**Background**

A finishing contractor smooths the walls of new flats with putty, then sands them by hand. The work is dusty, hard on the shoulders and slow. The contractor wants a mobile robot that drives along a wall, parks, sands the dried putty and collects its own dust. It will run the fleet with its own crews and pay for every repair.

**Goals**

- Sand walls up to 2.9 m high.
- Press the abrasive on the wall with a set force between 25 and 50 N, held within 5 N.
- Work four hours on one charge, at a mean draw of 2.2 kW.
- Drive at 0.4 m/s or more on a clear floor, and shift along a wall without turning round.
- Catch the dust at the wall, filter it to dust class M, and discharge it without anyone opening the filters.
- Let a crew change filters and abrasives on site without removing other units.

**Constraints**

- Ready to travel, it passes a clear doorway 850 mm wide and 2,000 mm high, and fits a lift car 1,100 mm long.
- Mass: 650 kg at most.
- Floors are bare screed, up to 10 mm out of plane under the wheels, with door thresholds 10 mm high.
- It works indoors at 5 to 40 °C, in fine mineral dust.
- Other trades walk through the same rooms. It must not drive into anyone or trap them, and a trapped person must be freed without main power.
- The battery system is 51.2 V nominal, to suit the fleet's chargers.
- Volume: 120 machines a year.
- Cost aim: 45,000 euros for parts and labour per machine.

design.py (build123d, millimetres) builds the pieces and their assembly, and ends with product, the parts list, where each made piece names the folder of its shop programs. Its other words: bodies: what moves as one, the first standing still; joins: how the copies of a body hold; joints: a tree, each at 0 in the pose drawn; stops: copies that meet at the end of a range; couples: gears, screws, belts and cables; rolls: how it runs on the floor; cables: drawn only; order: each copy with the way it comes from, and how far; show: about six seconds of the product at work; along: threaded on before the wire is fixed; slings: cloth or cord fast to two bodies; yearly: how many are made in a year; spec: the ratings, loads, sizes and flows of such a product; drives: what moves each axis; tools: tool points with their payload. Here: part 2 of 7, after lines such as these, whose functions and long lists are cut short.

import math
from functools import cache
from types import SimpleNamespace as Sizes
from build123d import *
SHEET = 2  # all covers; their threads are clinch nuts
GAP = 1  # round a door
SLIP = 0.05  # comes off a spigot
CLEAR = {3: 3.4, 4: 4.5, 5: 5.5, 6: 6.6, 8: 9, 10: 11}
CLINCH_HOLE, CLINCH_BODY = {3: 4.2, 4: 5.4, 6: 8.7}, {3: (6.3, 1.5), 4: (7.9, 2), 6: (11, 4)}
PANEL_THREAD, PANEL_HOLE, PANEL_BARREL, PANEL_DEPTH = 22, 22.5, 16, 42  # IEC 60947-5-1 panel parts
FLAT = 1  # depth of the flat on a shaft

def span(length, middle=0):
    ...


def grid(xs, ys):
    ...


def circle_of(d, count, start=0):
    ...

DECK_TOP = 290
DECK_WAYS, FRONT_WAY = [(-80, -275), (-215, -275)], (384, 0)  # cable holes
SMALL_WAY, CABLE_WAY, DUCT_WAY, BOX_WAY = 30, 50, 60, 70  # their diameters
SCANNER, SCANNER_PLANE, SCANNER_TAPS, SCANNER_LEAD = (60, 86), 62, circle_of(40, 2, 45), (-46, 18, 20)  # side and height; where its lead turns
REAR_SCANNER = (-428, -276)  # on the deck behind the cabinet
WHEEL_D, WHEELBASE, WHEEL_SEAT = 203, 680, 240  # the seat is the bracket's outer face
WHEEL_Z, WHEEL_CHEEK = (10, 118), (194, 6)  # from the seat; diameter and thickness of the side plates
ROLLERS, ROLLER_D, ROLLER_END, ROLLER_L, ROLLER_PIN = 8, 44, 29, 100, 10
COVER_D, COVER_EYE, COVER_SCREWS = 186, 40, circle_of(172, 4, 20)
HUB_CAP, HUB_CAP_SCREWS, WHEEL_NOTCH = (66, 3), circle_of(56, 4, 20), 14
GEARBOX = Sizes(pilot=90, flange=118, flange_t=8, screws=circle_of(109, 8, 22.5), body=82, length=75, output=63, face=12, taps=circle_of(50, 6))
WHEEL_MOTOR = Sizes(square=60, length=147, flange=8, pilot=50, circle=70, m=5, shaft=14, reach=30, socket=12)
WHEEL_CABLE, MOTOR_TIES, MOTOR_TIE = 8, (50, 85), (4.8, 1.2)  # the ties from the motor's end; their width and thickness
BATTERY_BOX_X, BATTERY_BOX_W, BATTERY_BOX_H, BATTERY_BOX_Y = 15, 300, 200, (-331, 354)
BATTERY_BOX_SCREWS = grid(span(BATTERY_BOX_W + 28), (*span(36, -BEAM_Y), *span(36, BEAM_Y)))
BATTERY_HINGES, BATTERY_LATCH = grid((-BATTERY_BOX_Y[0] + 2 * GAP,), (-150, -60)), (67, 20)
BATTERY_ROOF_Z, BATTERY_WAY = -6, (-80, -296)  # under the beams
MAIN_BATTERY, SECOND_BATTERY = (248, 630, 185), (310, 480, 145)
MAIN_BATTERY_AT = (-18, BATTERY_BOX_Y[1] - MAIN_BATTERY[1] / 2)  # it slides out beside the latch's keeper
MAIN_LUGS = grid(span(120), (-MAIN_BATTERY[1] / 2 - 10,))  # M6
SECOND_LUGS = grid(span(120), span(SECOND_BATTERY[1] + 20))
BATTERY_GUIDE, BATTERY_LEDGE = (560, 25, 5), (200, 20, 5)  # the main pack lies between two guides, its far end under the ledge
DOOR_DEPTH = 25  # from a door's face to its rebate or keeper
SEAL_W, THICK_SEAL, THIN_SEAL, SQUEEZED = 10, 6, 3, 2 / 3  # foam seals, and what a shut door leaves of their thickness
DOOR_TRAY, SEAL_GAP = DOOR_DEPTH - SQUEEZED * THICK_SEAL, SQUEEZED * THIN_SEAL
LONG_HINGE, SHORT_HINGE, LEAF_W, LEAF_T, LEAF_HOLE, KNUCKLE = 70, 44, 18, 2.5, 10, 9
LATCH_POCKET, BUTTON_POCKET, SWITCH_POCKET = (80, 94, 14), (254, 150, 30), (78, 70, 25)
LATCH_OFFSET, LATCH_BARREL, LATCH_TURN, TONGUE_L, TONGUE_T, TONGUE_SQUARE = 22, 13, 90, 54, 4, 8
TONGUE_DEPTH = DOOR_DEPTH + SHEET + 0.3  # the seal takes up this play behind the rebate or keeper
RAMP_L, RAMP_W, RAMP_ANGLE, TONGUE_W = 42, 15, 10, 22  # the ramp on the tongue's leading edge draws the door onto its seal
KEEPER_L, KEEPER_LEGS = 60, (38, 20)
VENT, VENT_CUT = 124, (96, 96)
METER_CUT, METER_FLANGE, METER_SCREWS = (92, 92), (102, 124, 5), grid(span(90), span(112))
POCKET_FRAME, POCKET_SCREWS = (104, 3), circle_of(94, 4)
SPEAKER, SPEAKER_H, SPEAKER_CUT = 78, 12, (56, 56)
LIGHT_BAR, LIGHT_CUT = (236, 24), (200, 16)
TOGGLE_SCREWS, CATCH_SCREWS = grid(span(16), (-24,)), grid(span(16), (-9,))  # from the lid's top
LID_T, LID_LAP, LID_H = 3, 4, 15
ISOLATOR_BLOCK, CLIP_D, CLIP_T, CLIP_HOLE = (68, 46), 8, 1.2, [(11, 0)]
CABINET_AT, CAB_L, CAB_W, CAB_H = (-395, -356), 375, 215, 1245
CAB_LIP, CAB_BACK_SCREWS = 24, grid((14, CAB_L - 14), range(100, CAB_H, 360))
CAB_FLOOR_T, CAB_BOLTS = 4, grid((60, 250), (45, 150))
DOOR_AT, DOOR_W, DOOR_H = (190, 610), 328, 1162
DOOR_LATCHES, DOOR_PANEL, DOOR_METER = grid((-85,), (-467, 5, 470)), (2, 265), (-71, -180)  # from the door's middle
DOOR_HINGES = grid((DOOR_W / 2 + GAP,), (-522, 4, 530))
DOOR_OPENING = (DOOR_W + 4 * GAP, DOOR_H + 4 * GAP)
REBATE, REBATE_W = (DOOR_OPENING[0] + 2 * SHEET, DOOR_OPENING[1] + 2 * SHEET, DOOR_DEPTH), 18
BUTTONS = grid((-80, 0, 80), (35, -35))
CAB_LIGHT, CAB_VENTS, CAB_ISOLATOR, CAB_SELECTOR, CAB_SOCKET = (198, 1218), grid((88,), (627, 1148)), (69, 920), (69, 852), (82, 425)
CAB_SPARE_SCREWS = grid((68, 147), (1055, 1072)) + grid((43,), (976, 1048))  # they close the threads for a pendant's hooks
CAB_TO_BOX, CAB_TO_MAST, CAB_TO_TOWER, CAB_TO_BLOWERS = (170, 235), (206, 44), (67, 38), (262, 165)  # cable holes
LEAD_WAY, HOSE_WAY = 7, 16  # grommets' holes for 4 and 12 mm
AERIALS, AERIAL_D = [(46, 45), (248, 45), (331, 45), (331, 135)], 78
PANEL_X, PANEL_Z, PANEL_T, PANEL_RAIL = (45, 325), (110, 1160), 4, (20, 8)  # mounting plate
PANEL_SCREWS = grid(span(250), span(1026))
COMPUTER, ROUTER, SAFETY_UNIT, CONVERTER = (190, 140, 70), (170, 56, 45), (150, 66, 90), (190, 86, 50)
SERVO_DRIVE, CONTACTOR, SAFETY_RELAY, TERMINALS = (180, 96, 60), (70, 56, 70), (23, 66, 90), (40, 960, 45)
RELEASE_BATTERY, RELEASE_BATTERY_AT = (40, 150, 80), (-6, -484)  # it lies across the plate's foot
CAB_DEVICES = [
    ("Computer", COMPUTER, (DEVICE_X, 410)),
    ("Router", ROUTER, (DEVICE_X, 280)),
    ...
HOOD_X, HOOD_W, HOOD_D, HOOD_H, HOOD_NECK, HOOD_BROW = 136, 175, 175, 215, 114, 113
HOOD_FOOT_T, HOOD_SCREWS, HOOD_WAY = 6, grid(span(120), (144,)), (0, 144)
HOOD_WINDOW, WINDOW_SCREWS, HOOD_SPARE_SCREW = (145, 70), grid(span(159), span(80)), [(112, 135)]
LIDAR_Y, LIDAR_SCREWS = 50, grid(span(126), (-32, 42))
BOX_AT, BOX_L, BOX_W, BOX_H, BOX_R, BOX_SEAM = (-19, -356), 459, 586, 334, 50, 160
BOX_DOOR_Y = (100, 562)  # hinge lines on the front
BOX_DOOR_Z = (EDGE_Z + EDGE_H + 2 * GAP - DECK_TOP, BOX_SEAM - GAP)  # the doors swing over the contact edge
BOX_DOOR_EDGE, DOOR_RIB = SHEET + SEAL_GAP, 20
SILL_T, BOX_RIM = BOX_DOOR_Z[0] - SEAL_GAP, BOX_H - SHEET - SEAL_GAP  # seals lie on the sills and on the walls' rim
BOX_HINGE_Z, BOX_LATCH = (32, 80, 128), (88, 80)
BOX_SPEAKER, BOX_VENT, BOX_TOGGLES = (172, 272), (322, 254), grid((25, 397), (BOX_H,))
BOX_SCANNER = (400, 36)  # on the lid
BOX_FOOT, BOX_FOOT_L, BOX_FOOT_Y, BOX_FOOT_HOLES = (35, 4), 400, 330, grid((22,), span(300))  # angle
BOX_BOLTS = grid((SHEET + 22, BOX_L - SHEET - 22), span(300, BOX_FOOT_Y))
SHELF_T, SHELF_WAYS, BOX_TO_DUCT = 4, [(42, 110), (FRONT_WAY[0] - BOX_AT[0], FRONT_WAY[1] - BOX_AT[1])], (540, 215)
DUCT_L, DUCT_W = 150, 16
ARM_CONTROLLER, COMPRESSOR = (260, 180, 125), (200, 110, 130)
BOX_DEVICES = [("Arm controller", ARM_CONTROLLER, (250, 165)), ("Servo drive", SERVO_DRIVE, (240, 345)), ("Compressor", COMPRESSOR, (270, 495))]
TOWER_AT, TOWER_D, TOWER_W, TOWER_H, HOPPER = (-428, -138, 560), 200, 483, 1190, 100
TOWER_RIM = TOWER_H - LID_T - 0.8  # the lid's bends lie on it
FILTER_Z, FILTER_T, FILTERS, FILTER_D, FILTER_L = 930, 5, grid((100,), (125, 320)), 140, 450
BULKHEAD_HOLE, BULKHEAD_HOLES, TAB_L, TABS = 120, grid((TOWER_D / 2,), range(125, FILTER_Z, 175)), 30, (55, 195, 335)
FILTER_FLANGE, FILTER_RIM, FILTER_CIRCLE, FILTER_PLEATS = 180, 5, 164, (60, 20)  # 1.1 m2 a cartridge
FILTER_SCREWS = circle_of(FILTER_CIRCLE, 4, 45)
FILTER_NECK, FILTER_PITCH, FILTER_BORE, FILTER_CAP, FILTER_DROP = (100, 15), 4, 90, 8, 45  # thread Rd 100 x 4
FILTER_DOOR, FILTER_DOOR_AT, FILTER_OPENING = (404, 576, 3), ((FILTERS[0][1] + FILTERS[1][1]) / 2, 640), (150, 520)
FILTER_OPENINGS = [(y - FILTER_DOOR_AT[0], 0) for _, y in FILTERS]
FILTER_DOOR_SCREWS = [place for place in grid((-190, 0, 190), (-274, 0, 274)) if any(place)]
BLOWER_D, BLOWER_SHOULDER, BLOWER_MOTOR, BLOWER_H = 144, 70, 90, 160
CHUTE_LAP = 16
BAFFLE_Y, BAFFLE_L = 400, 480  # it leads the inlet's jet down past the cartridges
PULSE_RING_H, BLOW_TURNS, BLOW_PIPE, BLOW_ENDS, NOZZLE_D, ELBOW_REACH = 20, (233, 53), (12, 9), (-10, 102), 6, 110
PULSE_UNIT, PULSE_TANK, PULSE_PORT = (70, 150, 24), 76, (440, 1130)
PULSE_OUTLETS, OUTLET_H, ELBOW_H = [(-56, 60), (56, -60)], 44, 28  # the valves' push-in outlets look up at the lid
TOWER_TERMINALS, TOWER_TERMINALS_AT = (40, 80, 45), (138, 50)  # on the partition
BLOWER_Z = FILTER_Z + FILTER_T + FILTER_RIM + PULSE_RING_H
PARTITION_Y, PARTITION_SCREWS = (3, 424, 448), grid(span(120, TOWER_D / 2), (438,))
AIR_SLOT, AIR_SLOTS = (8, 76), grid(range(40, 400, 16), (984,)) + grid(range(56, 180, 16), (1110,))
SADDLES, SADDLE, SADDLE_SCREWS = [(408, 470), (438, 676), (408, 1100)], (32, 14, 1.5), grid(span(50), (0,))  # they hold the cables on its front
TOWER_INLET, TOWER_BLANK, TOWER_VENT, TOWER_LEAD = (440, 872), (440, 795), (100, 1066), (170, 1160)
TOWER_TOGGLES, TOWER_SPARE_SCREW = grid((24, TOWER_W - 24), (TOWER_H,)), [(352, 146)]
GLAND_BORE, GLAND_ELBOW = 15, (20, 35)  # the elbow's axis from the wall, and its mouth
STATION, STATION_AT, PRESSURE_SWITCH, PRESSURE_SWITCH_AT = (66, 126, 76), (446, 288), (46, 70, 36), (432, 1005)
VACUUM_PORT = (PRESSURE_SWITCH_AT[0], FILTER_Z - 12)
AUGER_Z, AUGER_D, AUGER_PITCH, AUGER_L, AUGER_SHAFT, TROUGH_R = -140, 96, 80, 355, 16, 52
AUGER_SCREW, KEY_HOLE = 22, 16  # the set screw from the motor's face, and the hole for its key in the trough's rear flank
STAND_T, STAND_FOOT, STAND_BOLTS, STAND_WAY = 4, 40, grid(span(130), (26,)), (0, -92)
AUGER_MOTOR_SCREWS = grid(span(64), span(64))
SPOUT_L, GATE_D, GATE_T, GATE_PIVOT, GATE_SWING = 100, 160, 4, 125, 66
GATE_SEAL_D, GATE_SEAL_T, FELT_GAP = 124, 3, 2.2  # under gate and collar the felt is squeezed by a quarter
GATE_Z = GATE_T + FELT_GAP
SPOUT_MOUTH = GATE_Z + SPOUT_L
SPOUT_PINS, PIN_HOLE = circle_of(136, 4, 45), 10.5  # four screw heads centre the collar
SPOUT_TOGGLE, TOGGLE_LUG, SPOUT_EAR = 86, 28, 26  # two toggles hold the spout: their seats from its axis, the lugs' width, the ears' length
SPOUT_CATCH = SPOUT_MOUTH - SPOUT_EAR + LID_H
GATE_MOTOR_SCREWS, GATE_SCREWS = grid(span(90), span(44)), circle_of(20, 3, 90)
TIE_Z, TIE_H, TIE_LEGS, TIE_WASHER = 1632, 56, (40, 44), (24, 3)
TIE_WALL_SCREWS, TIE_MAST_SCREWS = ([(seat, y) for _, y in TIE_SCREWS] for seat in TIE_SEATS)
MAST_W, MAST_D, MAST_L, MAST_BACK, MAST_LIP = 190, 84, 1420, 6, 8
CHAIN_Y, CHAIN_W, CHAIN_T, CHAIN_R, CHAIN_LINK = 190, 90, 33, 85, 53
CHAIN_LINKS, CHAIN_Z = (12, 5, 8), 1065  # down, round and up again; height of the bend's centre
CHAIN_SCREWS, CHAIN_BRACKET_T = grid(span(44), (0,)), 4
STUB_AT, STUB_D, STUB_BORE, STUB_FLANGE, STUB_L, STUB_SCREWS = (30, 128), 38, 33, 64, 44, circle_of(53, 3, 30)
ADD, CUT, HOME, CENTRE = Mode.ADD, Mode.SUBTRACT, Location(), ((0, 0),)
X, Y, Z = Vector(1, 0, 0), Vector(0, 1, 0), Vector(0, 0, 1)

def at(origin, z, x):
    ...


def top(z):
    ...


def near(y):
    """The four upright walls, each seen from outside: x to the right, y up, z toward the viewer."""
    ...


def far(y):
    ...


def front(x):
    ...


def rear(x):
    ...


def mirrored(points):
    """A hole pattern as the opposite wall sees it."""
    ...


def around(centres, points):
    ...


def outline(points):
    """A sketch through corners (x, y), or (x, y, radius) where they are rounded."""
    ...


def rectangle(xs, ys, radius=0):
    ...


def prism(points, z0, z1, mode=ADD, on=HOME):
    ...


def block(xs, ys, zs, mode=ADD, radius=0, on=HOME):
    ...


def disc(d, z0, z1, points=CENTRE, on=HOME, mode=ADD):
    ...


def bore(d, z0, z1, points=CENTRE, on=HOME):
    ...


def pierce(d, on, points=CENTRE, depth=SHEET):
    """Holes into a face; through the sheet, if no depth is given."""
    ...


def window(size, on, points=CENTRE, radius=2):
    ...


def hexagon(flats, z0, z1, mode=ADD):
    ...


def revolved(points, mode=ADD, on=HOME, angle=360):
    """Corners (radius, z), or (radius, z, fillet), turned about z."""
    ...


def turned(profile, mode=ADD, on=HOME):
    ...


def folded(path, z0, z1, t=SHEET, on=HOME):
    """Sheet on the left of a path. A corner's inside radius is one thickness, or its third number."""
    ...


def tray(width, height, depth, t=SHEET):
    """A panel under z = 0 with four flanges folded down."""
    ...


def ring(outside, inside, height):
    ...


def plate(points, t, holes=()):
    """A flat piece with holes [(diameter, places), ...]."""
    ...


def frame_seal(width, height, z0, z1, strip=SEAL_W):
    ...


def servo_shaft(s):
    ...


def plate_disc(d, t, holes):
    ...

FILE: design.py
@cache
def make_motor_tie():
    """Round a wheel's motor and the cable that lies on it."""
    (width, t), half = MOTOR_TIE, WHEEL_MOTOR.square / 2
    with BuildPart() as tie:
        block((half, half + 6), span(7, 12), span(width + 3))
        for side, mode in ((half + t, ADD), (half, CUT)):
            corners = rectangle(span(2 * side), span(2 * side), 4 + side - half)
            prism([*corners[:3], (0, side + WHEEL_CABLE + 0.3, 4), corners[3]], *span(width), mode)
    return tie.part


def roller_places(hand):
    """One roller stands at the bottom."""
    return [Rot(0, 0, 360 * k / ROLLERS) * Pos(0, (ROLLER_D - WHEEL_D) / 2, sum(WHEEL_Z) / 2) * Rot(0, 45 * hand, 0) for k in range(ROLLERS)]


def wheel_hub(hand):
    (z0, z1), (cheek, t), web = WHEEL_Z, WHEEL_CHEEK, GEARBOX.face + 10
    with BuildPart() as hub:
        turned([(0, GEARBOX.face), (GEARBOX.output + SLIP, GEARBOX.face), (GEARBOX.output + SLIP, z0), (cheek, z0, 1), (cheek, z0 + t), (96, z0 + t),
                (96, z1 - t), (cheek, z1 - t), (cheek, z1, 1), (70, z1), (70, web), (0, web)])
        with Locations(*roller_places(hand)):
            Cylinder(ROLLER_PIN / 2, ROLLER_L + 42)
            with Locations(top(ROLLER_L / 2 + 1.6), top(-ROLLER_L / 2 - 1.6)):
                Cylinder(ROLLER_PIN / 2 + 3, 3)
        bore(CLEAR[6], GEARBOX.face, web, GEARBOX.taps)
        bore(4, z1 - t, z1, COVER_SCREWS)
        for k in range(ROLLERS):
            block((COVER_D / 2, cheek), span(WHEEL_NOTCH), (z1 - t, z1), CUT, on=Rot(0, 0, 360 * k / ROLLERS))
    return hub.part


@cache
def make_left_wheel_hub():
    return wheel_hub(-1)


@cache
def make_right_wheel_hub():
    return wheel_hub(1)


@cache
def make_wheel_roller():
    crown = [(ROLLER_D - (ROLLER_D - ROLLER_END) * (k / 4) ** 2, k * ROLLER_L / 8) for k in range(-4, 5)]
    with BuildPart() as roller:
        turned([(ROLLER_PIN + 0.1, -ROLLER_L / 2), *crown, (ROLLER_PIN + 0.1, ROLLER_L / 2)])
    return roller.part


@cache
def make_battery_box():
    half, (y0, y1) = BATTERY_BOX_W / 2, BATTERY_BOX_Y
    with BuildPart() as box:
        folded([(-half - 25, -SHEET), (-half, -SHEET), (-half, -BATTERY_BOX_H), (half, -BATTERY_BOX_H), (half, -SHEET), (half + 25, -SHEET)], -y1, -y0, on=near(0))
        pierce(CLEAR[5], HOME, BATTERY_BOX_SCREWS)
        pierce(CLINCH_HOLE[4], rear(-half), around(BATTERY_HINGES, leaf_holes(SHORT_HINGE, -1)))
        pierce(CLINCH_HOLE[6], top(SHEET - BATTERY_BOX_H), around([MAIN_BATTERY_AT], MAIN_LUGS))
    return box.part


@cache
def make_battery_box_end():
    return plate(rectangle(span(BATTERY_BOX_W), (-BATTERY_BOX_H, 0), 2 * SHEET), SHEET)


@cache
def make_battery_box_roof():
    return plate(rectangle(span(BATTERY_BOX_W - 2 * SHEET), BATTERY_BOX_Y), SHEET, [(CABLE_WAY, around([(-BATTERY_BOX_X, 0)], [BATTERY_WAY]))])


@cache
def make_battery_door():
    with BuildPart() as door:
        tray(BATTERY_BOX_W, BATTERY_BOX_H, DOOR_TRAY)
        window(LATCH_POCKET, HOME, [BATTERY_LATCH])
        hinges = [(seam + BATTERY_BOX_Y[0] - DOOR_DEPTH, z + BATTERY_BOX_H / 2) for seam, z in BATTERY_HINGES]
        pierce(CLINCH_HOLE[4], at((-BATTERY_BOX_W / 2, 0, 0), -X, Z), around(hinges, leaf_holes(SHORT_HINGE, 1)))
    return door.part


@cache
def make_battery_door_seal():
    """On the door's rim, with a leg inside its flanges."""
    with BuildPart() as seal:
        frame_seal(BATTERY_BOX_W, BATTERY_BOX_H, -THICK_SEAL, 0)
        frame_seal(BATTERY_BOX_W - 2 * SHEET, BATTERY_BOX_H - 2 * SHEET, 0, THIN_SEAL, SEAL_W - SHEET)
    return seal.part


@cache
def make_battery_guide():
    length, height, t = BATTERY_GUIDE
    return plate([(-length / 2, 0), (length / 2, 0), (length / 2, height, 10), (-length / 2, height, 10)], t)


@cache
def make_battery_ledge():
    length, width, t = BATTERY_LEDGE
    return plate([(-length / 2, 0), (-length / 2, -width, 8), (length / 2, -width, 8), (length / 2, 0)], t)


def battery(size, lugs):
    length, width, height = size
    with BuildPart() as pack:
        block(span(length), span(width), (0, height), radius=6)
        for y in {y for _, y in lugs}:
            block(span(150), span(20, y), (0, 3))
        bore(CLEAR[6], 0, 3, lugs)
        block(span(110), span(36, height / 2), (-20, 0), CUT, 8, near(-width / 2))  # grip
    return pack.part


@cache
def make_main_battery():
    return battery(MAIN_BATTERY, MAIN_LUGS)


@cache
def make_second_battery():
    return battery(SECOND_BATTERY, SECOND_LUGS)


# ======== Door fittings and panel parts ========
def leaf_holes(length, side):
    return grid((side * LEAF_HOLE,), span(length - 20))


def hinge_leaf(length, side):
    """The frame's leaf (side 1) carries the pin and the outer knuckles, the door's leaf the middle one."""
    pin, third = top(KNUCKLE / 2 + 0.5) * far(0), length / 6
    knuckles = [(-length / 2, -third - 0.1), (third + 0.1, length / 2)] if side > 0 else [(-third, third)]
    with BuildPart() as leaf:
        block(sorted((side * (KNUCKLE / 2 + 0.5), side * LEAF_W)), span(length), (0, LEAF_T))
        for ends in knuckles:
            disc(KNUCKLE, *ends, on=pin)
            block(sorted((side, side * 6)), ends, (0, LEAF_T))
        disc(4 if side > 0 else 4.1, *span(length), on=pin, mode=ADD if side > 0 else CUT)
        bore(CLEAR[4], 0, LEAF_T, leaf_holes(length, side))
    return leaf.part


@cache
def make_long_frame_leaf():
    return hinge_leaf(LONG_HINGE, 1)


@cache
def make_long_door_leaf():
    return hinge_leaf(LONG_HINGE, -1)


@cache
def make_short_frame_leaf():
    return hinge_leaf(SHORT_HINGE, 1)


@cache
def make_short_door_leaf():
    return hinge_leaf(SHORT_HINGE, -1)


def pocket(size, holes):
    """A recess that is welded behind an opening of its size."""
    with BuildPart() as part:
        tray(size[0] + 2 * SHEET, size[1] + 2 * SHEET, size[2])
        pierce(PANEL_HOLE, HOME, holes)
    return part.part


@cache
def make_latch_pocket():
    return pocket(LATCH_POCKET, [(-LATCH_OFFSET, 0)])


@cache
def make_button_pocket():
    return pocket(BUTTON_POCKET, BUTTONS)


@cache
def make_switch_pocket():
    return pocket(SWITCH_POCKET, CENTRE)


@cache
def make_pocket_frame():
    side, t = POCKET_FRAME
    with BuildPart() as frame:
        block(span(side), span(side), (0, t), radius=4)
        block(span(SWITCH_POCKET[0]), span(SWITCH_POCKET[1]), (0, t), CUT, 2)
        bore(3, 0, t, POCKET_SCREWS)
    return frame.part


@cache
def make_latch():
    with BuildPart() as latch:
        block(span(28), span(86), (0, 7), radius=13)
        block(span(16), span(72), (7, 12), radius=7)
        fillet(latch.edges().group_by(Axis.Z)[-1], 3)
        disc(PANEL_THREAD, -LATCH_BARREL, 0)
        bore(14.1, -LATCH_BARREL, 0)
    return latch.part


@cache
def make_latch_spindle():
    """From the shoulder that the tongue lies on."""
    with BuildPart() as spindle:
        disc(14, LATCH_POCKET[2] - TONGUE_DEPTH + 0.1, 0)
        block(span(TONGUE_SQUARE), span(TONGUE_SQUARE), (0, TONGUE_T - 0.2))
        bore(4, -6, TONGUE_T)
    return spindle.part


def ramp_foot():
    return Pos(-TONGUE_L, RAMP_W - TONGUE_W / 2) * Rot(-RAMP_ANGLE, 0, 0)


@cache
def make_latch_tongue():
    with BuildPart() as tongue:
        block((-TONGUE_L, TONGUE_W / 2), span(TONGUE_W), (0, TONGUE_T), radius=8)
        block((0, RAMP_L), (-TONGUE_W, 0), (-TONGUE_T, 0), CUT, on=ramp_foot())
        block(span(TONGUE_SQUARE + 0.2), span(TONGUE_SQUARE + 0.2), (0, TONGUE_T), CUT)
    return tongue.part


@cache
def make_tongue_washer():
    return ring(12, 4.3, 1)


@cache
def make_latch_keeper():
    with BuildPart() as keeper:
        folded([(0, KEEPER_LEGS[1]), (0, 0), (KEEPER_LEGS[0], 0)], *span(KEEPER_L))
    return keeper.part


@cache
def make_toggle_latch():
    with BuildPart() as latch:
        block(span(24), (-60, -LID_H - 3), (0, 1.5), radius=3)
        prism([(-72, 4), (-58, 1.5), (-30, 1.5), (-30, 8), (-4, 8), (-4, 5), (-2, 5), (-2, 10), (-30, 10), (-36, 13), (-56, 11), (-72, 6)], *span(9), on=front(0))
        block(span(17), (-60, -31), (1.5, 9), radius=2)
        bore(CLEAR[3], 0, 1.5, TOGGLE_SCREWS)
    return latch.part


@cache
def make_toggle_catch():
    with BuildPart() as catch:
        block(span(24), (-14, -4), (LID_LAP, LID_LAP + 2), radius=2)
        block(span(9), (-9, -4), (LID_LAP + 2, 7.8))
        bore(CLEAR[3], LID_LAP, LID_LAP + 2, CATCH_SCREWS)
    return catch.part


def clip_in(cut, depth):
    """The body behind a bezel, and two barbed arms that catch behind the sheet."""
    edge = cut[0] / 2
    block(span(cut[0] - 8), span(cut[1] - 0.4), (-depth, 0), radius=2)
    for turn in (0, 180):
        arm = [(edge - 1.6, 0), (edge - 1.6, -10), (edge - 0.6, -10), (edge + 0.5, -SHEET - 0.1), (edge - 0.1, -SHEET - 0.1), (edge - 0.1, 0)]
        prism(arm, *span(10), on=Rot(0, 0, turn) * near(0))


@cache
def make_filter_fan():
    with BuildPart() as vent:
        block(span(VENT), span(VENT), (0, 7), radius=4)
        chamfer(vent.edges().group_by(Axis.Z)[-1], 2.5)
        clip_in(VENT_CUT, 34)
        for y in range(-42, 20, 12):
            prism([(y, 7), (y + 4, 1), (y + 10, 1), (y + 6, 7)], *span(84), CUT, front(0))
        for x in (-29, 29):
            block(span(26, x), (32, 37), (1, 7), CUT)
        block(span(18), (28, 56), (5, 7), CUT)
        bore(80, -34, 1.5)
    return vent.part


@cache
def make_fan_slide():
    return plate(rectangle(span(18), (28, 56)), 3)


@cache
def make_fan_wheel():
    with BuildPart() as fan:
        disc(32, -34, -10)
        with Locations(top(-19)):
            with PolarLocations(25, 5):
                Box(24, 18, 1.5, rotation=(40, 0, 0))
        block(span(79.6), span(5), (-34, -31))
    return fan.part


@cache
def make_speaker():
    with BuildPart() as speaker:
        block(span(SPEAKER), span(SPEAKER), (0, SPEAKER_H), radius=4)
        chamfer(speaker.edges().group_by(Axis.Z)[-1], 2)
        for y in range(-24, 25, 8):
            block(span(56), span(3, y), (SPEAKER_H - 4, SPEAKER_H), CUT)
        clip_in(SPEAKER_CUT, 20)
    return speaker.part


@cache
def make_battery_meter():
    """Its glass lies flush in the door, its flange behind."""
    (width, height), (flange_w, flange_h, t) = METER_CUT, METER_FLANGE
    with BuildPart() as meter:
        block(span(width - GAP), span(height - GAP), (-24, 0), radius=2)
        block(span(flange_w), span(flange_h), (-SHEET - t, -SHEET), radius=4)
        bore(3, -SHEET - t, -SHEET, METER_SCREWS)
    return meter.part


@cache
def make_light_bar():
    with BuildPart() as bar:
        block(span(LIGHT_BAR[0]), span(LIGHT_BAR[1]), (0, 5), radius=8)
        fillet(bar.edges().group_by(Axis.Z)[-1], 3)
        clip_in(LIGHT_CUT, 14)
    return bar.part


def panel_body(head):
    """A 22 mm panel part: its head [(diameter, z), ...], the threaded barrel and the contact block."""
    turned([(0, -PANEL_DEPTH), (19, -PANEL_DEPTH), (19, -PANEL_BARREL), (PANEL_THREAD, -PANEL_BARREL), (PANEL_THREAD, 0), *head, (0, head[-1][1])])


@cache
def make_push_button():
    with BuildPart() as button:
        panel_body([(30, 0), (30, 10, 1.5), (24, 10), (24, 14, 1.5)])
    return button.part


@cache
def make_stop_button():
    with BuildPart() as button:
        panel_body([(30, 0), (30, 12), (22, 12), (22, 18), (40, 18), (40, 30, 4)])
    return button.part


@cache
def make_stop_collar():
    return ring(64, PANEL_HOLE, SHEET)


@cache
def make_selector():
    with BuildPart() as switch:
        panel_body([(30, 0), (30, 11, 1.5)])
        block(span(8), span(34), (11, 26), radius=3, on=Rot(0, 0, -45))
    return switch.part

@cache
def make_selector_plate():
    return plate([(-15, -15, 12), (15, -15, 12), (15, 32, 2), (-15, 32, 2)], SHEET, [(PANEL_HOLE, CENTRE)])


@cache
def make_isolator():
    with BuildPart() as switch:
        panel_body([(52, 0), (50, 12, 2)])
        block(span(12), span(54), (12, 28), radius=4)
    return switch.part


@cache
def make_isolator_block():
    """The contacts, from the end of the handle's thread."""
    side, depth = ISOLATOR_BLOCK
    with BuildPart() as contacts:
        block(span(side), span(side), (0, depth), radius=4)
        bore(19, 0, PANEL_DEPTH - PANEL_BARREL)
    return contacts.part


@cache
def make_isolator_plate():
    return plate(rectangle(span(64), span(64), 4), SHEET, [(PANEL_HOLE, CENTRE)])


@cache
def make_charge_socket():
    with BuildPart() as socket:
        panel_body([(44, 0), (44, 4), (38, 4), (38, 20, 1.5)])
        bore(7, 8, 20, circle_of(16, 2))
    return socket.part


@cache
def make_aerial():
    with BuildPart() as aerial:
        panel_body([(AERIAL_D, 0), (AERIAL_D, 13, 3)])
    return aerial.part


@cache
def make_cable_gland():
    with BuildPart() as gland:
        turned([(GLAND_BORE, -10), (PANEL_THREAD, -10), (PANEL_THREAD, 0), (26, 0), (26, 18, 4), (GLAND_BORE, 18)])
        hexagon(27, 0, 5)
        bore(GLAND_BORE, 0, 5)
    return gland.part


@cache
def make_elbow_gland():
    """Its mouth looks along +x."""
    height, mouth = GLAND_ELBOW
    with BuildPart() as gland:
        turned([(0, -10), (PANEL_THREAD, -10), (PANEL_THREAD, 0), (24, 0), (24, height + 12, 4), (0, height + 12)])
        hexagon(27, 0, 5)
        turned([(0, 0), (20, 0), (20, 17), (26, 17), (26, mouth, 4), (0, mouth)], on=top(height) * front(0))
        bore(GLAND_BORE + 1, -10, height + 8)
        bore(GLAND_BORE, 0, mouth, [(0, height)], front(0))
    return gland.part


@cache
def make_panel_nut():
    with BuildPart() as nut:
        hexagon(27, 0, 5)
        bore(PANEL_THREAD, 0, 5)
    return nut.part


def device_lugs(size):
    return grid((0,), span(size[1] + 12))


def device(size, fins=0):
    """An electrical unit on a base plate with two lugs."""
    width, height, depth = size
    with BuildPart() as unit:
        block(span(width), span(height), (0, depth), radius=3)
        block(span(min(width, 60) - 8), span(height + 24), (0, 2), radius=3)
        bore(CLEAR[4], 0, 2, device_lugs(size))
        if fins:
            with Locations(top(depth)):
                with GridLocations((width - 20) / fins, 1, fins, 1):
                    Box(6, height, 20, mode=CUT)
    return unit.part


@cache
def make_computer():
    return device(COMPUTER, 14)


@cache
def make_router():
    return device(ROUTER)


@cache
def make_safety_controller():
    return device(SAFETY_UNIT, 3)


@cache
def make_safety_relay():
    return device(SAFETY_RELAY)


@cache
def make_converter():
    return device(CONVERTER, 12)


@cache
def make_servo_drive():
    return device(SERVO_DRIVE, 10)


@cache
def make_contactor():
    return device(CONTACTOR, 2)


@cache
def make_release_battery():
    return device(RELEASE_BATTERY)


@cache
def make_arm_controller():
    return device(ARM_CONTROLLER, 16)


@cache
def make_pressure_switch():
    return device(PRESSURE_SWITCH)


def terminals(size, pitch):
    width, height, depth = size
    with BuildPart() as rail:
        add(device(size))
        with Locations(top(depth)):
            with GridLocations(1, pitch, 1, height // pitch - 1):
                Box(width, 2, 12, mode=CUT)
    return rail.part


@cache
def make_terminal_rail():
    return terminals(TERMINALS, 24)


@cache
def make_tower_terminals():
    return terminals(TOWER_TERMINALS, 16)


@cache
def make_compressor():
    length, width, height = COMPRESSOR
    with BuildPart() as pump:
        add(device((length, width, 14)))
        disc(84, *span(length), [(0, 52)], front(0))
        block(span(60, -60), span(60), (52, height), radius=8)
    return pump.part


@cache
def make_control_station():
    with BuildPart() as station:
        add(device(STATION))
        side = front(STATION[0] / 2) * Pos(0, STATION[2] / 2)
        disc(28, 0, 14, grid(span(60), (0,)), side)
        block(span(26, -30), span(7), (14, 24), radius=3, on=side)  # the lower one is a rotary switch
    return station.part


# ======== Cabinet ========
def scanner_way():
    """In the cabinet's rear wall, in line with the rear scanner's lead."""
    _, y, z = SCANNER_LEAD
    return rear(0) * Pos(CABINET_AT[1] - REAR_SCANNER[1] + y, z)


@cache
def make_cabinet_shell():
    side, face, back = near(0), front(CAB_L), CAB_W - SHEET
    with BuildPart() as shell:
        folded([(CAB_LIP, back), (0, back), (0, 0), (CAB_L, 0), (CAB_L, back), (CAB_L - CAB_LIP, back)], 0, CAB_H - SHEET)
        pierce(CLINCH_HOLE[4], far(back), mirrored(CAB_BACK_SCREWS))
        window(DOOR_OPENING, side, [DOOR_AT])
        window(LIGHT_CUT, side, [CAB_LIGHT])
        pierce(CLINCH_HOLE[4], side, around(around([DOOR_AT], DOOR_HINGES), leaf_holes(LONG_HINGE, 1)))
        window(VENT_CUT, face, CAB_VENTS)
        window(SWITCH_POCKET, face, [CAB_ISOLATOR, CAB_SOCKET])
        pierce(PANEL_HOLE, face, [CAB_SELECTOR])
        pierce(CLEAR[3], face, around([CAB_SOCKET], POCKET_SCREWS))
        pierce(CLINCH_HOLE[3], face, CAB_SPARE_SCREWS)
        pierce(BOX_WAY, face, [CAB_TO_BOX])
        pierce(LEAD_WAY, scanner_way())
    return shell.part


@cache
def make_cabinet_back():
    return plate(rectangle((SHEET, CAB_L - SHEET), (0, CAB_H - SHEET)), SHEET, [(CABLE_WAY, [CAB_TO_MAST, CAB_TO_TOWER]), (CLEAR[4], CAB_BACK_SCREWS)])


@cache
def make_cabinet_floor():
    ways = [(x - CABINET_AT[0], y - CABINET_AT[1]) for x, y in DECK_WAYS]
    return plate(rectangle((SHEET, CAB_L - SHEET), (SHEET, CAB_W - 2 * SHEET), 3), CAB_FLOOR_T, [(CLEAR[8], CAB_BOLTS), (CABLE_WAY, ways)])


@cache
def make_cabinet_roof():
    holes = [(PANEL_HOLE, AERIALS + [CAB_TO_BLOWERS]), (CLEAR[6], around([(HOOD_X, 0)], HOOD_SCREWS)), (SMALL_WAY, around([(HOOD_X, 0)], [HOOD_WAY]))]
    return plate(rectangle((0, CAB_L), (0, CAB_W), 2 * SHEET), SHEET, holes)


@cache
def make_cabinet_door():
    with BuildPart() as door:
        tray(DOOR_W, DOOR_H, DOOR_TRAY)
        window(LATCH_POCKET, HOME, DOOR_LATCHES)
        window(BUTTON_POCKET, HOME, [DOOR_PANEL])
        window(METER_CUT, HOME, [DOOR_METER])
        pierce(CLEAR[3], HOME, around([DOOR_METER], METER_SCREWS))
        pierce(CLINCH_HOLE[4], HOME, around(DOOR_HINGES, leaf_holes(LONG_HINGE, -1)))
    return door.part


@cache
def make_door_rebate():
    """Welded behind the door's opening. It carries the seal, and the tongues turn in behind it."""
    width, height, depth = REBATE
    with BuildPart() as rebate:
        tray(width + 2 * SHEET, height + 2 * SHEET, depth)
        window((width - 2 * REBATE_W, height - 2 * REBATE_W), HOME)
    return rebate.part


@cache
def make_cabinet_door_seal():
    with BuildPart() as seal:
        frame_seal(*DOOR_OPENING, 0, THICK_SEAL)
    return seal.part


@cache
def make_plate_rail():
    return plate(rectangle(span(PANEL_X[1] - PANEL_X[0]), span(PANEL_RAIL[0])), PANEL_RAIL[1], [(6, [(x, 0) for x, y in PANEL_SCREWS if y > 0])])


def device_taps(devices):
    return [point for _, size, place in devices for point in around([place], device_lugs(size))]


@cache
def make_mounting_plate():
    edge = rectangle(span(PANEL_X[1] - PANEL_X[0]), span(PANEL_Z[1] - PANEL_Z[0]), 4)
    return plate(edge, PANEL_T, [(CLEAR[6], PANEL_SCREWS), (4, device_taps(CAB_DEVICES) + around([RELEASE_BATTERY_AT], [(y, x) for x, y in device_lugs(RELEASE_BATTERY)]))])


@cache
def make_hood_cheek():
    edge = [(HOOD_NECK, 0), (HOOD_D, 0), (HOOD_D, HOOD_H, 2 * SHEET), (0, HOOD_H), (0, HOOD_BROW, 2 * SHEET), (HOOD_NECK, HOOD_BROW, SHEET)]
    return plate(edge, SHEET, [(CLINCH_HOLE[3], HOOD_SPARE_SCREW)])


@cache
def make_hood_brow():
    pane = near(0) * Pos(0, (HOOD_BROW + HOOD_H) / 2)
    with BuildPart() as brow:
        folded([(0, HOOD_H - SHEET), (0, HOOD_BROW), (HOOD_NECK, HOOD_BROW), (HOOD_NECK, 0)], *span(HOOD_W - 2 * SHEET), on=front(0))
        window(HOOD_WINDOW, pane, radius=6)
        pierce(CLINCH_HOLE[3], pane, WINDOW_SCREWS)
        pierce(CLINCH_HOLE[4], Pos(0, LIDAR_Y, HOOD_BROW + SHEET), LIDAR_SCREWS)
        pierce(SMALL_WAY, Pos(0, LIDAR_Y, HOOD_BROW + SHEET))
    return brow.part


@cache
def make_hood_roof():
    with BuildPart() as roof:
        folded([(HOOD_D, 0), (HOOD_D, HOOD_H), (0, HOOD_H)], *span(HOOD_W - 2 * SHEET), on=front(0))
    return roof.part


@cache
def make_hood_foot():
    return plate(rectangle(span(HOOD_W - 2 * SHEET), (HOOD_NECK + SHEET, HOOD_D - SHEET), 3), HOOD_FOOT_T, [(6, HOOD_SCREWS), (SMALL_WAY, [HOOD_WAY])])


@cache
def make_hood_window():
    return plate(rectangle(span(HOOD_W - 5), span(HOOD_H - HOOD_BROW - 10), 3), SHEET, [(CLEAR[3], WINDOW_SCREWS)])


@cache
def make_lidar():
    with BuildPart() as lidar:
        revolved([(0, -4), (0, -98), (60, -98, 4), (60, -84, 3), (48, -82), (59, -28), (62, -26), (62, -4)])
        disc(16, 56, 68, [(0, -16)], front(0))  # cap of the service socket
    return lidar.part


@cache
def make_lidar_base():
    return plate(rectangle(span(144), (-48, 58), 14), 4, [(CLEAR[4], LIDAR_SCREWS)])


# ======== Low box ========
def box_wall(out=0, t=SHEET):
    """The low box's sides and front in plan, so far outside its skin."""
    return [(0, -out), (BOX_L + out, -out, BOX_R + out - t), (BOX_L + out, BOX_W + out), (0, BOX_W + out)]


def box_hinge_holes(y, side):
    return around(grid((y,), BOX_HINGE_Z), leaf_holes(SHORT_HINGE, side))


@cache
def make_box_shell():
    with BuildPart() as shell:
        folded(box_wall(), 0, BOX_RIM)
        block((0, BOX_L), (0, BOX_DOOR_Y[0] + GAP), (0, BOX_SEAM + GAP), CUT)
        block((0, BOX_L), (BOX_DOOR_Y[1] - GAP, BOX_W), (0, BOX_SEAM + GAP), CUT)
        pierce(CLINCH_HOLE[4], front(BOX_L), box_hinge_holes(BOX_DOOR_Y[0], 1) + box_hinge_holes(BOX_DOOR_Y[1], -1))
        window(VENT_CUT, near(0), [BOX_VENT])
        window(SPEAKER_CUT, near(0), [BOX_SPEAKER])
        pierce(CLINCH_HOLE[3], near(0), around(BOX_TOGGLES, TOGGLE_SCREWS), BOX_W)
    return shell.part


@cache
def make_box_back():
    return plate(rectangle((SHEET, BOX_W - SHEET), (0, BOX_RIM)), SHEET, [(BOX_WAY, [CAB_TO_BOX]), (DUCT_WAY, [BOX_TO_DUCT])])


@cache
def make_box_shelf():
    edge = [(SHEET, SHEET), (BOX_L - SHEET, SHEET, BOX_R - SHEET), (BOX_L - SHEET, BOX_W - SHEET, 3), (SHEET, BOX_W - SHEET)]
    return plate(edge, SHELF_T, [(20, BOX_BOLTS), (CABLE_WAY, SHELF_WAYS), (4, device_taps(BOX_DEVICES))])


@cache
def make_box_foot():
    leg, t = BOX_FOOT
    with BuildPart() as angle:
        folded([(0, leg), (0, 0), (leg, 0)], *span(BOX_FOOT_L), t, near(0))
        bore(CLEAR[8], 0, t, BOX_FOOT_HOLES)
    return angle.part


@cache
def make_near_box_door():
    with BuildPart() as door:
        folded([(BOX_DOOR_EDGE, DOOR_DEPTH), (BOX_DOOR_EDGE, 0), (BOX_L, 0, BOX_R - SHEET), (BOX_L, BOX_DOOR_Y[0] - GAP)], *BOX_DOOR_Z)
        window(LATCH_POCKET, near(0), [BOX_LATCH])
        pierce(CLINCH_HOLE[4], front(BOX_L), box_hinge_holes(BOX_DOOR_Y[0], -1))
    return door.part


@cache
def make_far_box_door():
    with BuildPart() as door:
        folded([(BOX_L, BOX_DOOR_Y[1] + GAP), (BOX_L, BOX_W), (BOX_DOOR_EDGE, BOX_W), (BOX_DOOR_EDGE, BOX_W - DOOR_DEPTH)], *BOX_DOOR_Z)
        window(LATCH_POCKET, far(BOX_W), mirrored([BOX_LATCH]))
        pierce(CLINCH_HOLE[4], front(BOX_L), box_hinge_holes(BOX_DOOR_Y[1], 1))
    return door.part


@cache
def make_near_door_rib():
    x0, x1, y1, inner = BOX_DOOR_EDGE + SHEET, BOX_L - SHEET, BOX_DOOR_Y[0] - GAP, SHEET + DOOR_RIB
    return plate([(x0, SHEET, 3), (x1, SHEET, BOX_R - SHEET), (x1, y1), (x1 - DOOR_RIB, y1, 5), (x1 - DOOR_RIB, inner, BOX_R - inner), (x0, inner)], SHEET)


@cache
def make_far_door_rib():
    return plate(rectangle((BOX_DOOR_EDGE + SHEET, BOX_L - SHEET), (BOX_W - SHEET - DOOR_RIB, BOX_W - SHEET), 3), SHEET)


def box_openings(width):
    """The near and the far door's opening in plan, as the outer edge of a band of this width."""
    return [[(SHEET, 0), (BOX_L, 0, BOX_R - width), (BOX_L, BOX_DOOR_Y[0] + GAP)], [(BOX_L, BOX_DOOR_Y[1] - GAP), (BOX_L, BOX_W, GAP), (SHEET, BOX_W)]]


@cache
def make_near_door_sill():
    with BuildPart() as sill:
        folded(box_openings(DOOR_DEPTH)[0], 0, SILL_T, DOOR_DEPTH)
    return sill.part


@cache
def make_far_door_sill():
    y = BOX_DOOR_Y[1] - GAP
    return plate([(SHEET, y), (BOX_L, y), (BOX_L, BOX_W, 2 * SHEET), (SHEET, BOX_W)], SILL_T)


@cache
def make_door_post():
    return plate(rectangle((BOX_L - SHEET - DOOR_RIB, BOX_L - SHEET), (0, BOX_SEAM + GAP)), SHEET)


def box_door_seal(path, ys):
    """A loop along sill, back wall, shelf and post."""
    low, high = SILL_T, BOX_SEAM + GAP
    with BuildPart() as seal:
        folded(path, low, high, SEAL_W)
        block((SHEET + THIN_SEAL, BOX_L), ys, (low + THIN_SEAL, high - THIN_SEAL), CUT)
    return seal.part


@cache
def make_near_door_seal():
    return box_door_seal(box_openings(SEAL_W)[0], (0, BOX_DOOR_Y[0] + GAP - THIN_SEAL))


@cache
def make_far_door_seal():
    return box_door_seal(box_openings(SEAL_W)[1], (BOX_DOOR_Y[1] - GAP + THIN_SEAL, BOX_W))


@cache
def make_box_lid_seal():
    out = LID_LAP - LID_T
    with BuildPart() as seal:
        for inset, mode in ((0, ADD), (SEAL_W, CUT)):
            x, y0, y1 = BOX_L + out - inset, inset - out, BOX_W + out - inset
            prism([(inset, y0), (x, y0, BOX_R + out - inset), (x, y1, LID_T), (inset, y1)], 0, THIN_SEAL, mode)
    return seal.part


def lid_scanner_seat():
    """At the lid's front corner on the operator's side; its scanner looks along both edges."""
    return Pos(*BOX_SCANNER, SHEET) * Rot(0, 0, -45)


@cache
def make_box_lid():
    with BuildPart() as lid:
        prism([(0, -LID_LAP), (BOX_L + LID_LAP, -LID_LAP, BOX_R + LID_LAP), (BOX_L + LID_LAP, BOX_W + LID_LAP, 2 * LID_T), (0, BOX_W + LID_LAP)], 0, SHEET)
        pierce(CLEAR[3], lid_scanner_seat(), SCANNER_TAPS)
        pierce(HOSE_WAY, lid_scanner_seat(), [SCANNER_LEAD[:2]])
    return lid.part


@cache
def make_box_lid_rim():
    with BuildPart() as rim:
        folded(box_wall(LID_LAP, LID_T), -LID_H, -SHEET, LID_T)
        pierce(3, near(-LID_LAP), around([(x, 0) for x, _ in BOX_TOGGLES], CATCH_SCREWS), BOX_W + 2 * LID_LAP)
    return rim.part


@cache
def make_cable_duct():
    with BuildPart() as duct:
        folded([(0, 0), (-DUCT_L, 0), (-DUCT_L, -DUCT_W)], 0, BOX_H - LID_H)
    return duct.part


# ======== Dust tower ========
def on_tower(y, z):
    """A place on the tower's front, from the robot's y and z."""
    return (y - TOWER_AT[1], z - TOWER_AT[2])


def chain_end(links):
    """Height of a chain end's screws above the centre of its bend."""
    return (links - 0.5) * CHAIN_LINK


def tower_fixings():
    """Clinch nuts in the tower's front: for mast ties, cable chain, control station, pressure switch, inlet blank, saddles and a spare screw."""
    ties = [on_tower(side * (MAST_W / 2 + y), TIE_Z + z) for side in (-1, 1) for y, z in TIE_WALL_SCREWS]
    chain = around([on_tower(CHAIN_Y, CHAIN_Z + chain_end(CHAIN_LINKS[0]))], CHAIN_SCREWS)
    units = around([STATION_AT], device_lugs(STATION)) + around([PRESSURE_SWITCH_AT], device_lugs(PRESSURE_SWITCH))
    return ties + chain + units + around([TOWER_BLANK], STUB_SCREWS) + around(SADDLES, SADDLE_SCREWS) + TOWER_SPARE_SCREW


@cache
def make_tower_shell():
    face = front(TOWER_D)
    with BuildPart() as shell:
        folded([(0, 0), (TOWER_D, 0), (TOWER_D, TOWER_W), (0, TOWER_W)], HOPPER, TOWER_RIM)
        pierce(STUB_BORE, face, [TOWER_INLET, TOWER_BLANK])
        pierce(LEAD_WAY, face, [VACUUM_PORT, PULSE_PORT])
        pierce(CLINCH_HOLE[4], face, around([TOWER_INLET], STUB_SCREWS) + tower_fixings())
        pierce(CLINCH_HOLE[3], face, around(TOWER_TOGGLES, TOGGLE_SCREWS))
        window(VENT_CUT, far(TOWER_W), mirrored([TOWER_VENT]))
        pierce(PANEL_HOLE, near(0), [TOWER_LEAD])
    return shell.part


def hopper_outline(edge):
    return [(edge, HOPPER), (edge, HOPPER - edge), (HOPPER, 0), (TOWER_W - HOPPER, 0), (TOWER_W - edge, HOPPER - edge), (TOWER_W - edge, HOPPER)]


@cache
def make_hopper_front():
    return plate(hopper_outline(2 * SHEET), SHEET)


@cache
def make_tower_back():
    edge = hopper_outline(SHEET)[1:-1] + [(TOWER_W - SHEET, TOWER_RIM), (SHEET, TOWER_RIM)]
    with BuildPart() as back:
        prism(edge, 0, SHEET)
        bore(CLINCH_HOLE[3], 0, SHEET, around(TOWER_TOGGLES, TOGGLE_SCREWS))
        window((SHEET + 0.4, TAB_L + 0.4), top(SHEET), grid((TOWER_W / 2,), TABS), 0)
        window(AIR_SLOT, top(SHEET), AIR_SLOTS, 3)
        door = Pos(*FILTER_DOOR_AT, SHEET)
        window(FILTER_OPENING, door, FILTER_OPENINGS, 5)
        pierce(CLINCH_HOLE[6], door, FILTER_DOOR_SCREWS)
    return back.part


def filter_door(t):
    return plate(rectangle(span(FILTER_DOOR[0]), span(FILTER_DOOR[1]), 12), t, [(CLEAR[6], FILTER_DOOR_SCREWS)])


@cache
def make_filter_door():
    return filter_door(FILTER_DOOR[2])


@cache
def make_filter_door_gasket():
    with BuildPart() as gasket:
        add(filter_door(THIN_SEAL))
        for x, y in FILTER_OPENINGS:
            block(span(FILTER_OPENING[0], x), span(FILTER_OPENING[1], y), (0, THIN_SEAL), CUT, 5)
    return gasket.part


@cache
def make_bulkhead():
    """It props the tower's wide walls against 16 kPa of vacuum; it is welded to the back at its tabs and through the filters' openings."""
    with BuildPart() as bulkhead:
        block((SHEET, TOWER_D - SHEET), (0, FILTER_Z), span(SHEET))
        for z in TABS:
            block((0, SHEET), span(TAB_L, z), span(SHEET))
        bore(BULKHEAD_HOLE, *span(SHEET), BULKHEAD_HOLES)
    return bulkhead.part


@cache
def make_hopper_chute():
    """From its lower edge; its lip laps inside the shell's side."""
    wall = HOPPER - SHEET
    with BuildPart() as chute:
        folded([(0, 0), (wall - SHEET, wall - SHEET)], *span(TOWER_D - 2 * SHEET), on=front(0))
        folded([(0, 0), (wall, wall), (wall, HOPPER + CHUTE_LAP)], *span(TOWER_D - 4 * SHEET), on=front(0))
    return chute.part


@cache
def make_filter_plate():
    edge = rectangle((SHEET, TOWER_D - SHEET), (SHEET, TOWER_W - SHEET), SHEET)
    return plate(edge, FILTER_T, [(FILTER_D + 2, FILTERS), (5, around(FILTERS, FILTER_SCREWS) + PARTITION_SCREWS)])


@cache
def make_inlet_baffle():
    return plate(rectangle((SHEET, TOWER_D - SHEET), (FILTER_Z - BAFFLE_L, FILTER_Z)), SHEET)


def pulse_ring_holes():
    return circle_of(FILTER_CIRCLE, 4, 45 - BLOW_TURNS[0])


def blow_pipe_seat():
    return front(FILTER_FLANGE / 2) * Pos(0, PULSE_RING_H / 2)


@cache
def make_pulse_ring():
    """It lies between a cartridge and its blower and carries the blow pipe."""
    with BuildPart() as spacer:
        add(ring(FILTER_FLANGE, FILTER_D, PULSE_RING_H))
        bore(CLEAR[5], 0, PULSE_RING_H, pulse_ring_holes())
        pierce(BLOW_PIPE[0] + 0.1, blow_pipe_seat(), CENTRE, FILTER_FLANGE / 4)
    return spacer.part


@cache
def make_blow_pipe():
    """From its nozzle, which looks along -y."""
    (d, way), (z0, z1) = BLOW_PIPE, BLOW_ENDS
    with BuildPart() as pipe:
        disc(d, z0, z1)
        bore(way, -NOZZLE_D / 2 - 1, z1)
        pierce(NOZZLE_D, near(-d / 2), CENTRE, d / 2)
    return pipe.part


@cache
def make_air_elbow():
    corner = ELBOW_REACH - FILTER_FLANGE / 2
    with BuildPart() as elbow:
        turned([(BLOW_PIPE[0], 1), (19, 1, 1), (19, corner + 10, 3), (0, corner + 10), (0, corner + 6), (BLOW_PIPE[0], corner + 6)])
        disc(18, 7, ELBOW_H, [(0, corner)], far(0))
        bore(BLOW_PIPE[1], 0, ELBOW_H, [(0, corner)], far(0))
    return elbow.part


def pulse_hoses():
    """Where they rise. They are made fast to the elbows on the bench; the partition slides down over them, and they loop into the valves from above."""
    return [around([place], circle_of(2 * ELBOW_REACH, 1, turn))[0] for place, turn in zip(FILTERS, BLOW_TURNS)]


def pulse_seat():
    return Pos(TOWER_D / 2, (FILTERS[0][1] + FILTERS[1][1]) / 2, BLOWER_Z + BLOWER_SHOULDER + SHEET) * Rot(0, 0, 90)


def terminals_seat():
    return Pos(*TOWER_TERMINALS_AT, BLOWER_Z + BLOWER_SHOULDER + SHEET) * Rot(0, 0, 90)


@cache
def make_pulse_unit():
    _, length, height = PULSE_UNIT
    with BuildPart() as header:
        add(device(PULSE_UNIT))
        turned([(0, -length / 2), (PULSE_TANK, -length / 2, 10), (PULSE_TANK, length / 2, 10), (0, length / 2)], on=top(height + PULSE_TANK / 2 - 4) * far(0))
        for x, y in PULSE_OUTLETS:
            block(span(abs(x) + 22, x / 2), span(22, y), (2, height - 2), radius=2)  # the valves
        disc(20, height - 2, OUTLET_H, PULSE_OUTLETS)
        bore(BLOW_PIPE[1], height, OUTLET_H, PULSE_OUTLETS)
    return header.part


@cache
def make_blower_partition():
    (start, wall, end), level, floor = PARTITION_Y, BLOWER_Z + BLOWER_SHOULDER, FILTER_Z + FILTER_T
    with BuildPart() as partition:
        folded([(start, level), (wall, level), (wall, floor), (end, floor)], 2 * SHEET, TOWER_D - 2 * SHEET, on=front(0))
        pierce(BLOWER_MOTOR + 2, top(level + SHEET), FILTERS)
        pierce(HOSE_WAY, top(level + SHEET), pulse_hoses())
        pierce(CLINCH_HOLE[4], terminals_seat(), device_lugs(TOWER_TERMINALS))
        pierce(CLINCH_HOLE[4], pulse_seat(), device_lugs(PULSE_UNIT))
        pierce(CLEAR[5], top(floor + SHEET), PARTITION_SCREWS)
    return partition.part


@cache
def make_cable_saddle():
    inside, width, t = SADDLE
    half, end = inside / 2, SADDLE_SCREWS[1][0] + 6
    with BuildPart() as saddle:
        folded([(-end, 0), (-half, 0), (-half, inside, half - 1), (half, inside, half - 1), (half, 0), (end, 0)], *span(width), t, near(0))
        bore(CLEAR[4], 0, t, SADDLE_SCREWS)
    return saddle.part


@cache
def make_tower_lid():
    depth = TOWER_D + 2 * LID_LAP
    with BuildPart() as lid:
        tray(depth, TOWER_W + 2 * LID_LAP, LID_H, LID_T)
        pierce(3, front(depth / 2), around([(y - TOWER_W / 2, 0) for y, _ in TOWER_TOGGLES], CATCH_SCREWS), depth)
    return lid.part


def trough_lean():
    return math.atan2(TOWER_D / 2, -AUGER_Z) - math.asin((TROUGH_R + SHEET) / math.hypot(TOWER_D / 2, AUGER_Z))


def trough_path():
    half, lean = TOWER_D / 2, trough_lean()
    rim = -AUGER_Z - SHEET * math.sin(lean)
    return [(-half, rim), (0, -(TROUGH_R + SHEET) / math.sin(lean), TROUGH_R), (half, rim)]

def key_hole_seat():
    """On the trough's rear flank, in line with the auger's set screw."""
    (x, rim), (_, keel, _), _ = trough_path()
    return at((x * keel / (keel - rim), HOPPER - STAND_T + AUGER_SCREW - TOWER_W / 2, 0), (keel - rim, 0, x), Y)


@cache
def make_trough():
    with BuildPart() as trough:
        folded(trough_path(), *span(TOWER_W - 2 * HOPPER), on=near(0))
        pierce(KEY_HOLE, key_hole_seat())
    return trough.part


@cache
def make_trough_plug():
    with BuildPart() as plug:
        turned([(0, 0), (KEY_HOLE - 6, 0), (KEY_HOLE - 6, -SHEET - 2), (KEY_HOLE + 1.6, -SHEET - 2, 1.2), (KEY_HOLE + 1.6, -SHEET), (KEY_HOLE, -SHEET),
                (KEY_HOLE, 0), (KEY_HOLE + 6, 0), (KEY_HOLE + 6, 2, 1), (0, 2)])
    return plug.part


def stand(holes):
    """An end of the trough, from the auger's axis; its foot points along +y."""
    floor = DECK_TOP - TOWER_AT[2] - AUGER_Z
    with BuildPart() as part:
        folded([(0, -AUGER_Z), (0, floor), (STAND_FOOT, floor)], *span(TOWER_D), STAND_T, front(0))
        bore(CLEAR[8], floor, floor + STAND_T, STAND_BOLTS)
        for d, places in (*holes, (SMALL_WAY, [STAND_WAY])):
            pierce(d, near(0), places, STAND_T)
    return part.part


@cache
def make_motor_stand():
    return stand([(AUGER_SHAFT + 14, CENTRE), (4, AUGER_MOTOR_SCREWS)])


@cache
def make_spout_stand():
    return stand([(2 * TROUGH_R, CENTRE), (6, SPOUT_PINS)])


@cache
def make_spout():
    return ring(2 * (TROUGH_R + SHEET), 2 * TROUGH_R, SPOUT_L)


@cache
def make_spout_collar():
    return plate_disc(GATE_D, GATE_T, [(2 * TROUGH_R, CENTRE), (PIN_HOLE, SPOUT_PINS)])


@cache
def make_spout_flange():
    """The whole bore is open, and the auger's flight runs up to it. Two ears are folded back for the toggles' catches."""
    ear = SPOUT_TOGGLE + LID_LAP
    with BuildPart() as flange:
        disc(GATE_D, 0, GATE_T)
        block(span(110), (0, GATE_PIVOT + 34), (0, GATE_T), radius=5)
        folded([(ear, -SPOUT_EAR), (ear, GATE_T), (-ear, GATE_T), (-ear, -SPOUT_EAR)], *span(TOGGLE_LUG), GATE_T, near(0))
        bore(2 * TROUGH_R, 0, GATE_T)
        bore(36, 0, GATE_T, [(0, GATE_PIVOT)])
        bore(CLEAR[4], 0, GATE_T, around([(0, GATE_PIVOT)], GATE_MOTOR_SCREWS))
        pierce(3, front(ear) * Pos(0, SPOUT_CATCH - SPOUT_MOUTH), CATCH_SCREWS, 2 * ear)
    return flange.part


@cache
def make_toggle_lug():
    return plate(rectangle(span(TOGGLE_LUG), (-SPOUT_CATCH, -LID_H - 2 * GAP)), GATE_T, [(3, TOGGLE_SCREWS)])


@cache
def make_gate_seal():
    return ring(GATE_SEAL_D, 2 * TROUGH_R, GATE_SEAL_T)


@cache
def make_gate():
    with BuildPart() as gate:
        disc(GATE_D, 0, GATE_T, [(0, -GATE_PIVOT)])
        block(span(40), (-GATE_PIVOT, 20), (0, GATE_T), radius=16)
        bore(CLEAR[4], 0, GATE_T, GATE_SCREWS)
    return gate.part


@cache
def make_gate_motor():
    with BuildPart() as case:
        block(span(110), span(68), (-60, 0), radius=4)
        bore(30.1, -20, 0)
        bore(4, -8, 0, GATE_MOTOR_SCREWS)
    return case.part


@cache
def make_gate_output():
    with BuildPart() as output:
        disc(30, -19.9, GATE_Z)
        pierce(4, top(GATE_Z), GATE_SCREWS, 8)
    return output.part


@cache
def make_auger_motor():
    with BuildPart() as case:
        block(span(80), span(80), (-6, 0), radius=6)
        block(span(52), span(76), (-62, -6), radius=8)
        disc(52, 30, 130, [(0, -34)], far(0))
        disc(AUGER_SHAFT + 13.7, 0, STAND_T)
        bore(AUGER_SHAFT + 0.1, -50, STAND_T)
        bore(CLEAR[4], -6, 0, AUGER_MOTOR_SCREWS)
    return case.part


@cache
def make_auger_output():
    return servo_shaft(Sizes(shaft=AUGER_SHAFT, reach=36))


@cache
def make_auger():
    with BuildPart() as auger:
        disc(32, 6, 42)
        disc(20, 42, 42 + AUGER_L)
        blade = (top(42) * outline([(8, -1.5), (AUGER_D / 2, -5), (AUGER_D / 2, 5), (8, 1.5)])).face()
        add(Solid.extrude_linear_with_rotation(blade, (0, 0, 42), Z * AUGER_L, 360 * AUGER_L / AUGER_PITCH))
        bore(AUGER_SHAFT + SLIP, 6, 36)
        block((AUGER_SHAFT / 2 - FLAT + SLIP, AUGER_SHAFT / 2 + 1), span(AUGER_SHAFT), (6, 36))  # the bore's flat drives it
        pierce(6, front(16), [(0, AUGER_SCREW)], 10)
    return auger.part


@cache
def make_filter_cartridge():
    count, depth = FILTER_PLEATS
    pleats = [p for pair in zip(circle_of(FILTER_D, count), circle_of(FILTER_D - 2 * depth, count, 180 / count)) for p in pair]
    with BuildPart() as cartridge:
        prism(pleats, -FILTER_L, -FILTER_CAP)
        disc(FILTER_D, -FILTER_CAP, 0)
        disc(FILTER_NECK[0], 0, FILTER_NECK[1])
        bore(FILTER_BORE, FILTER_CAP - FILTER_L, FILTER_NECK[1])
    return cartridge.part


@cache
def make_filter_holder():
    """From the face that the cartridge seals on."""
    neck, height = FILTER_NECK
    with BuildPart() as holder:
        turned([(neck, 0, 1), (FILTER_D, 0, 1), (FILTER_D, height - FILTER_RIM), (FILTER_FLANGE, height - FILTER_RIM), (FILTER_FLANGE, height), (neck, height)])
        pierce(CLEAR[5], top(height), FILTER_SCREWS, FILTER_RIM)
    return holder.part


@cache
def make_blower():
    with BuildPart() as blower:
        turned([(44, 0), (FILTER_FLANGE, 0), (FILTER_FLANGE, 4), (BLOWER_D, 4), (BLOWER_D, BLOWER_SHOULDER, 8), (BLOWER_MOTOR, BLOWER_SHOULDER),
                (BLOWER_MOTOR, BLOWER_H, 6), (0, BLOWER_H), (0, 50), (44, 50)])
        for turn in (0, 90):
            block(span(BLOWER_D), span(30), (30, 48), CUT, on=Rot(0, 0, turn))  # outlets
        bore(CLEAR[5], 0, 4, FILTER_SCREWS)
    return blower.part
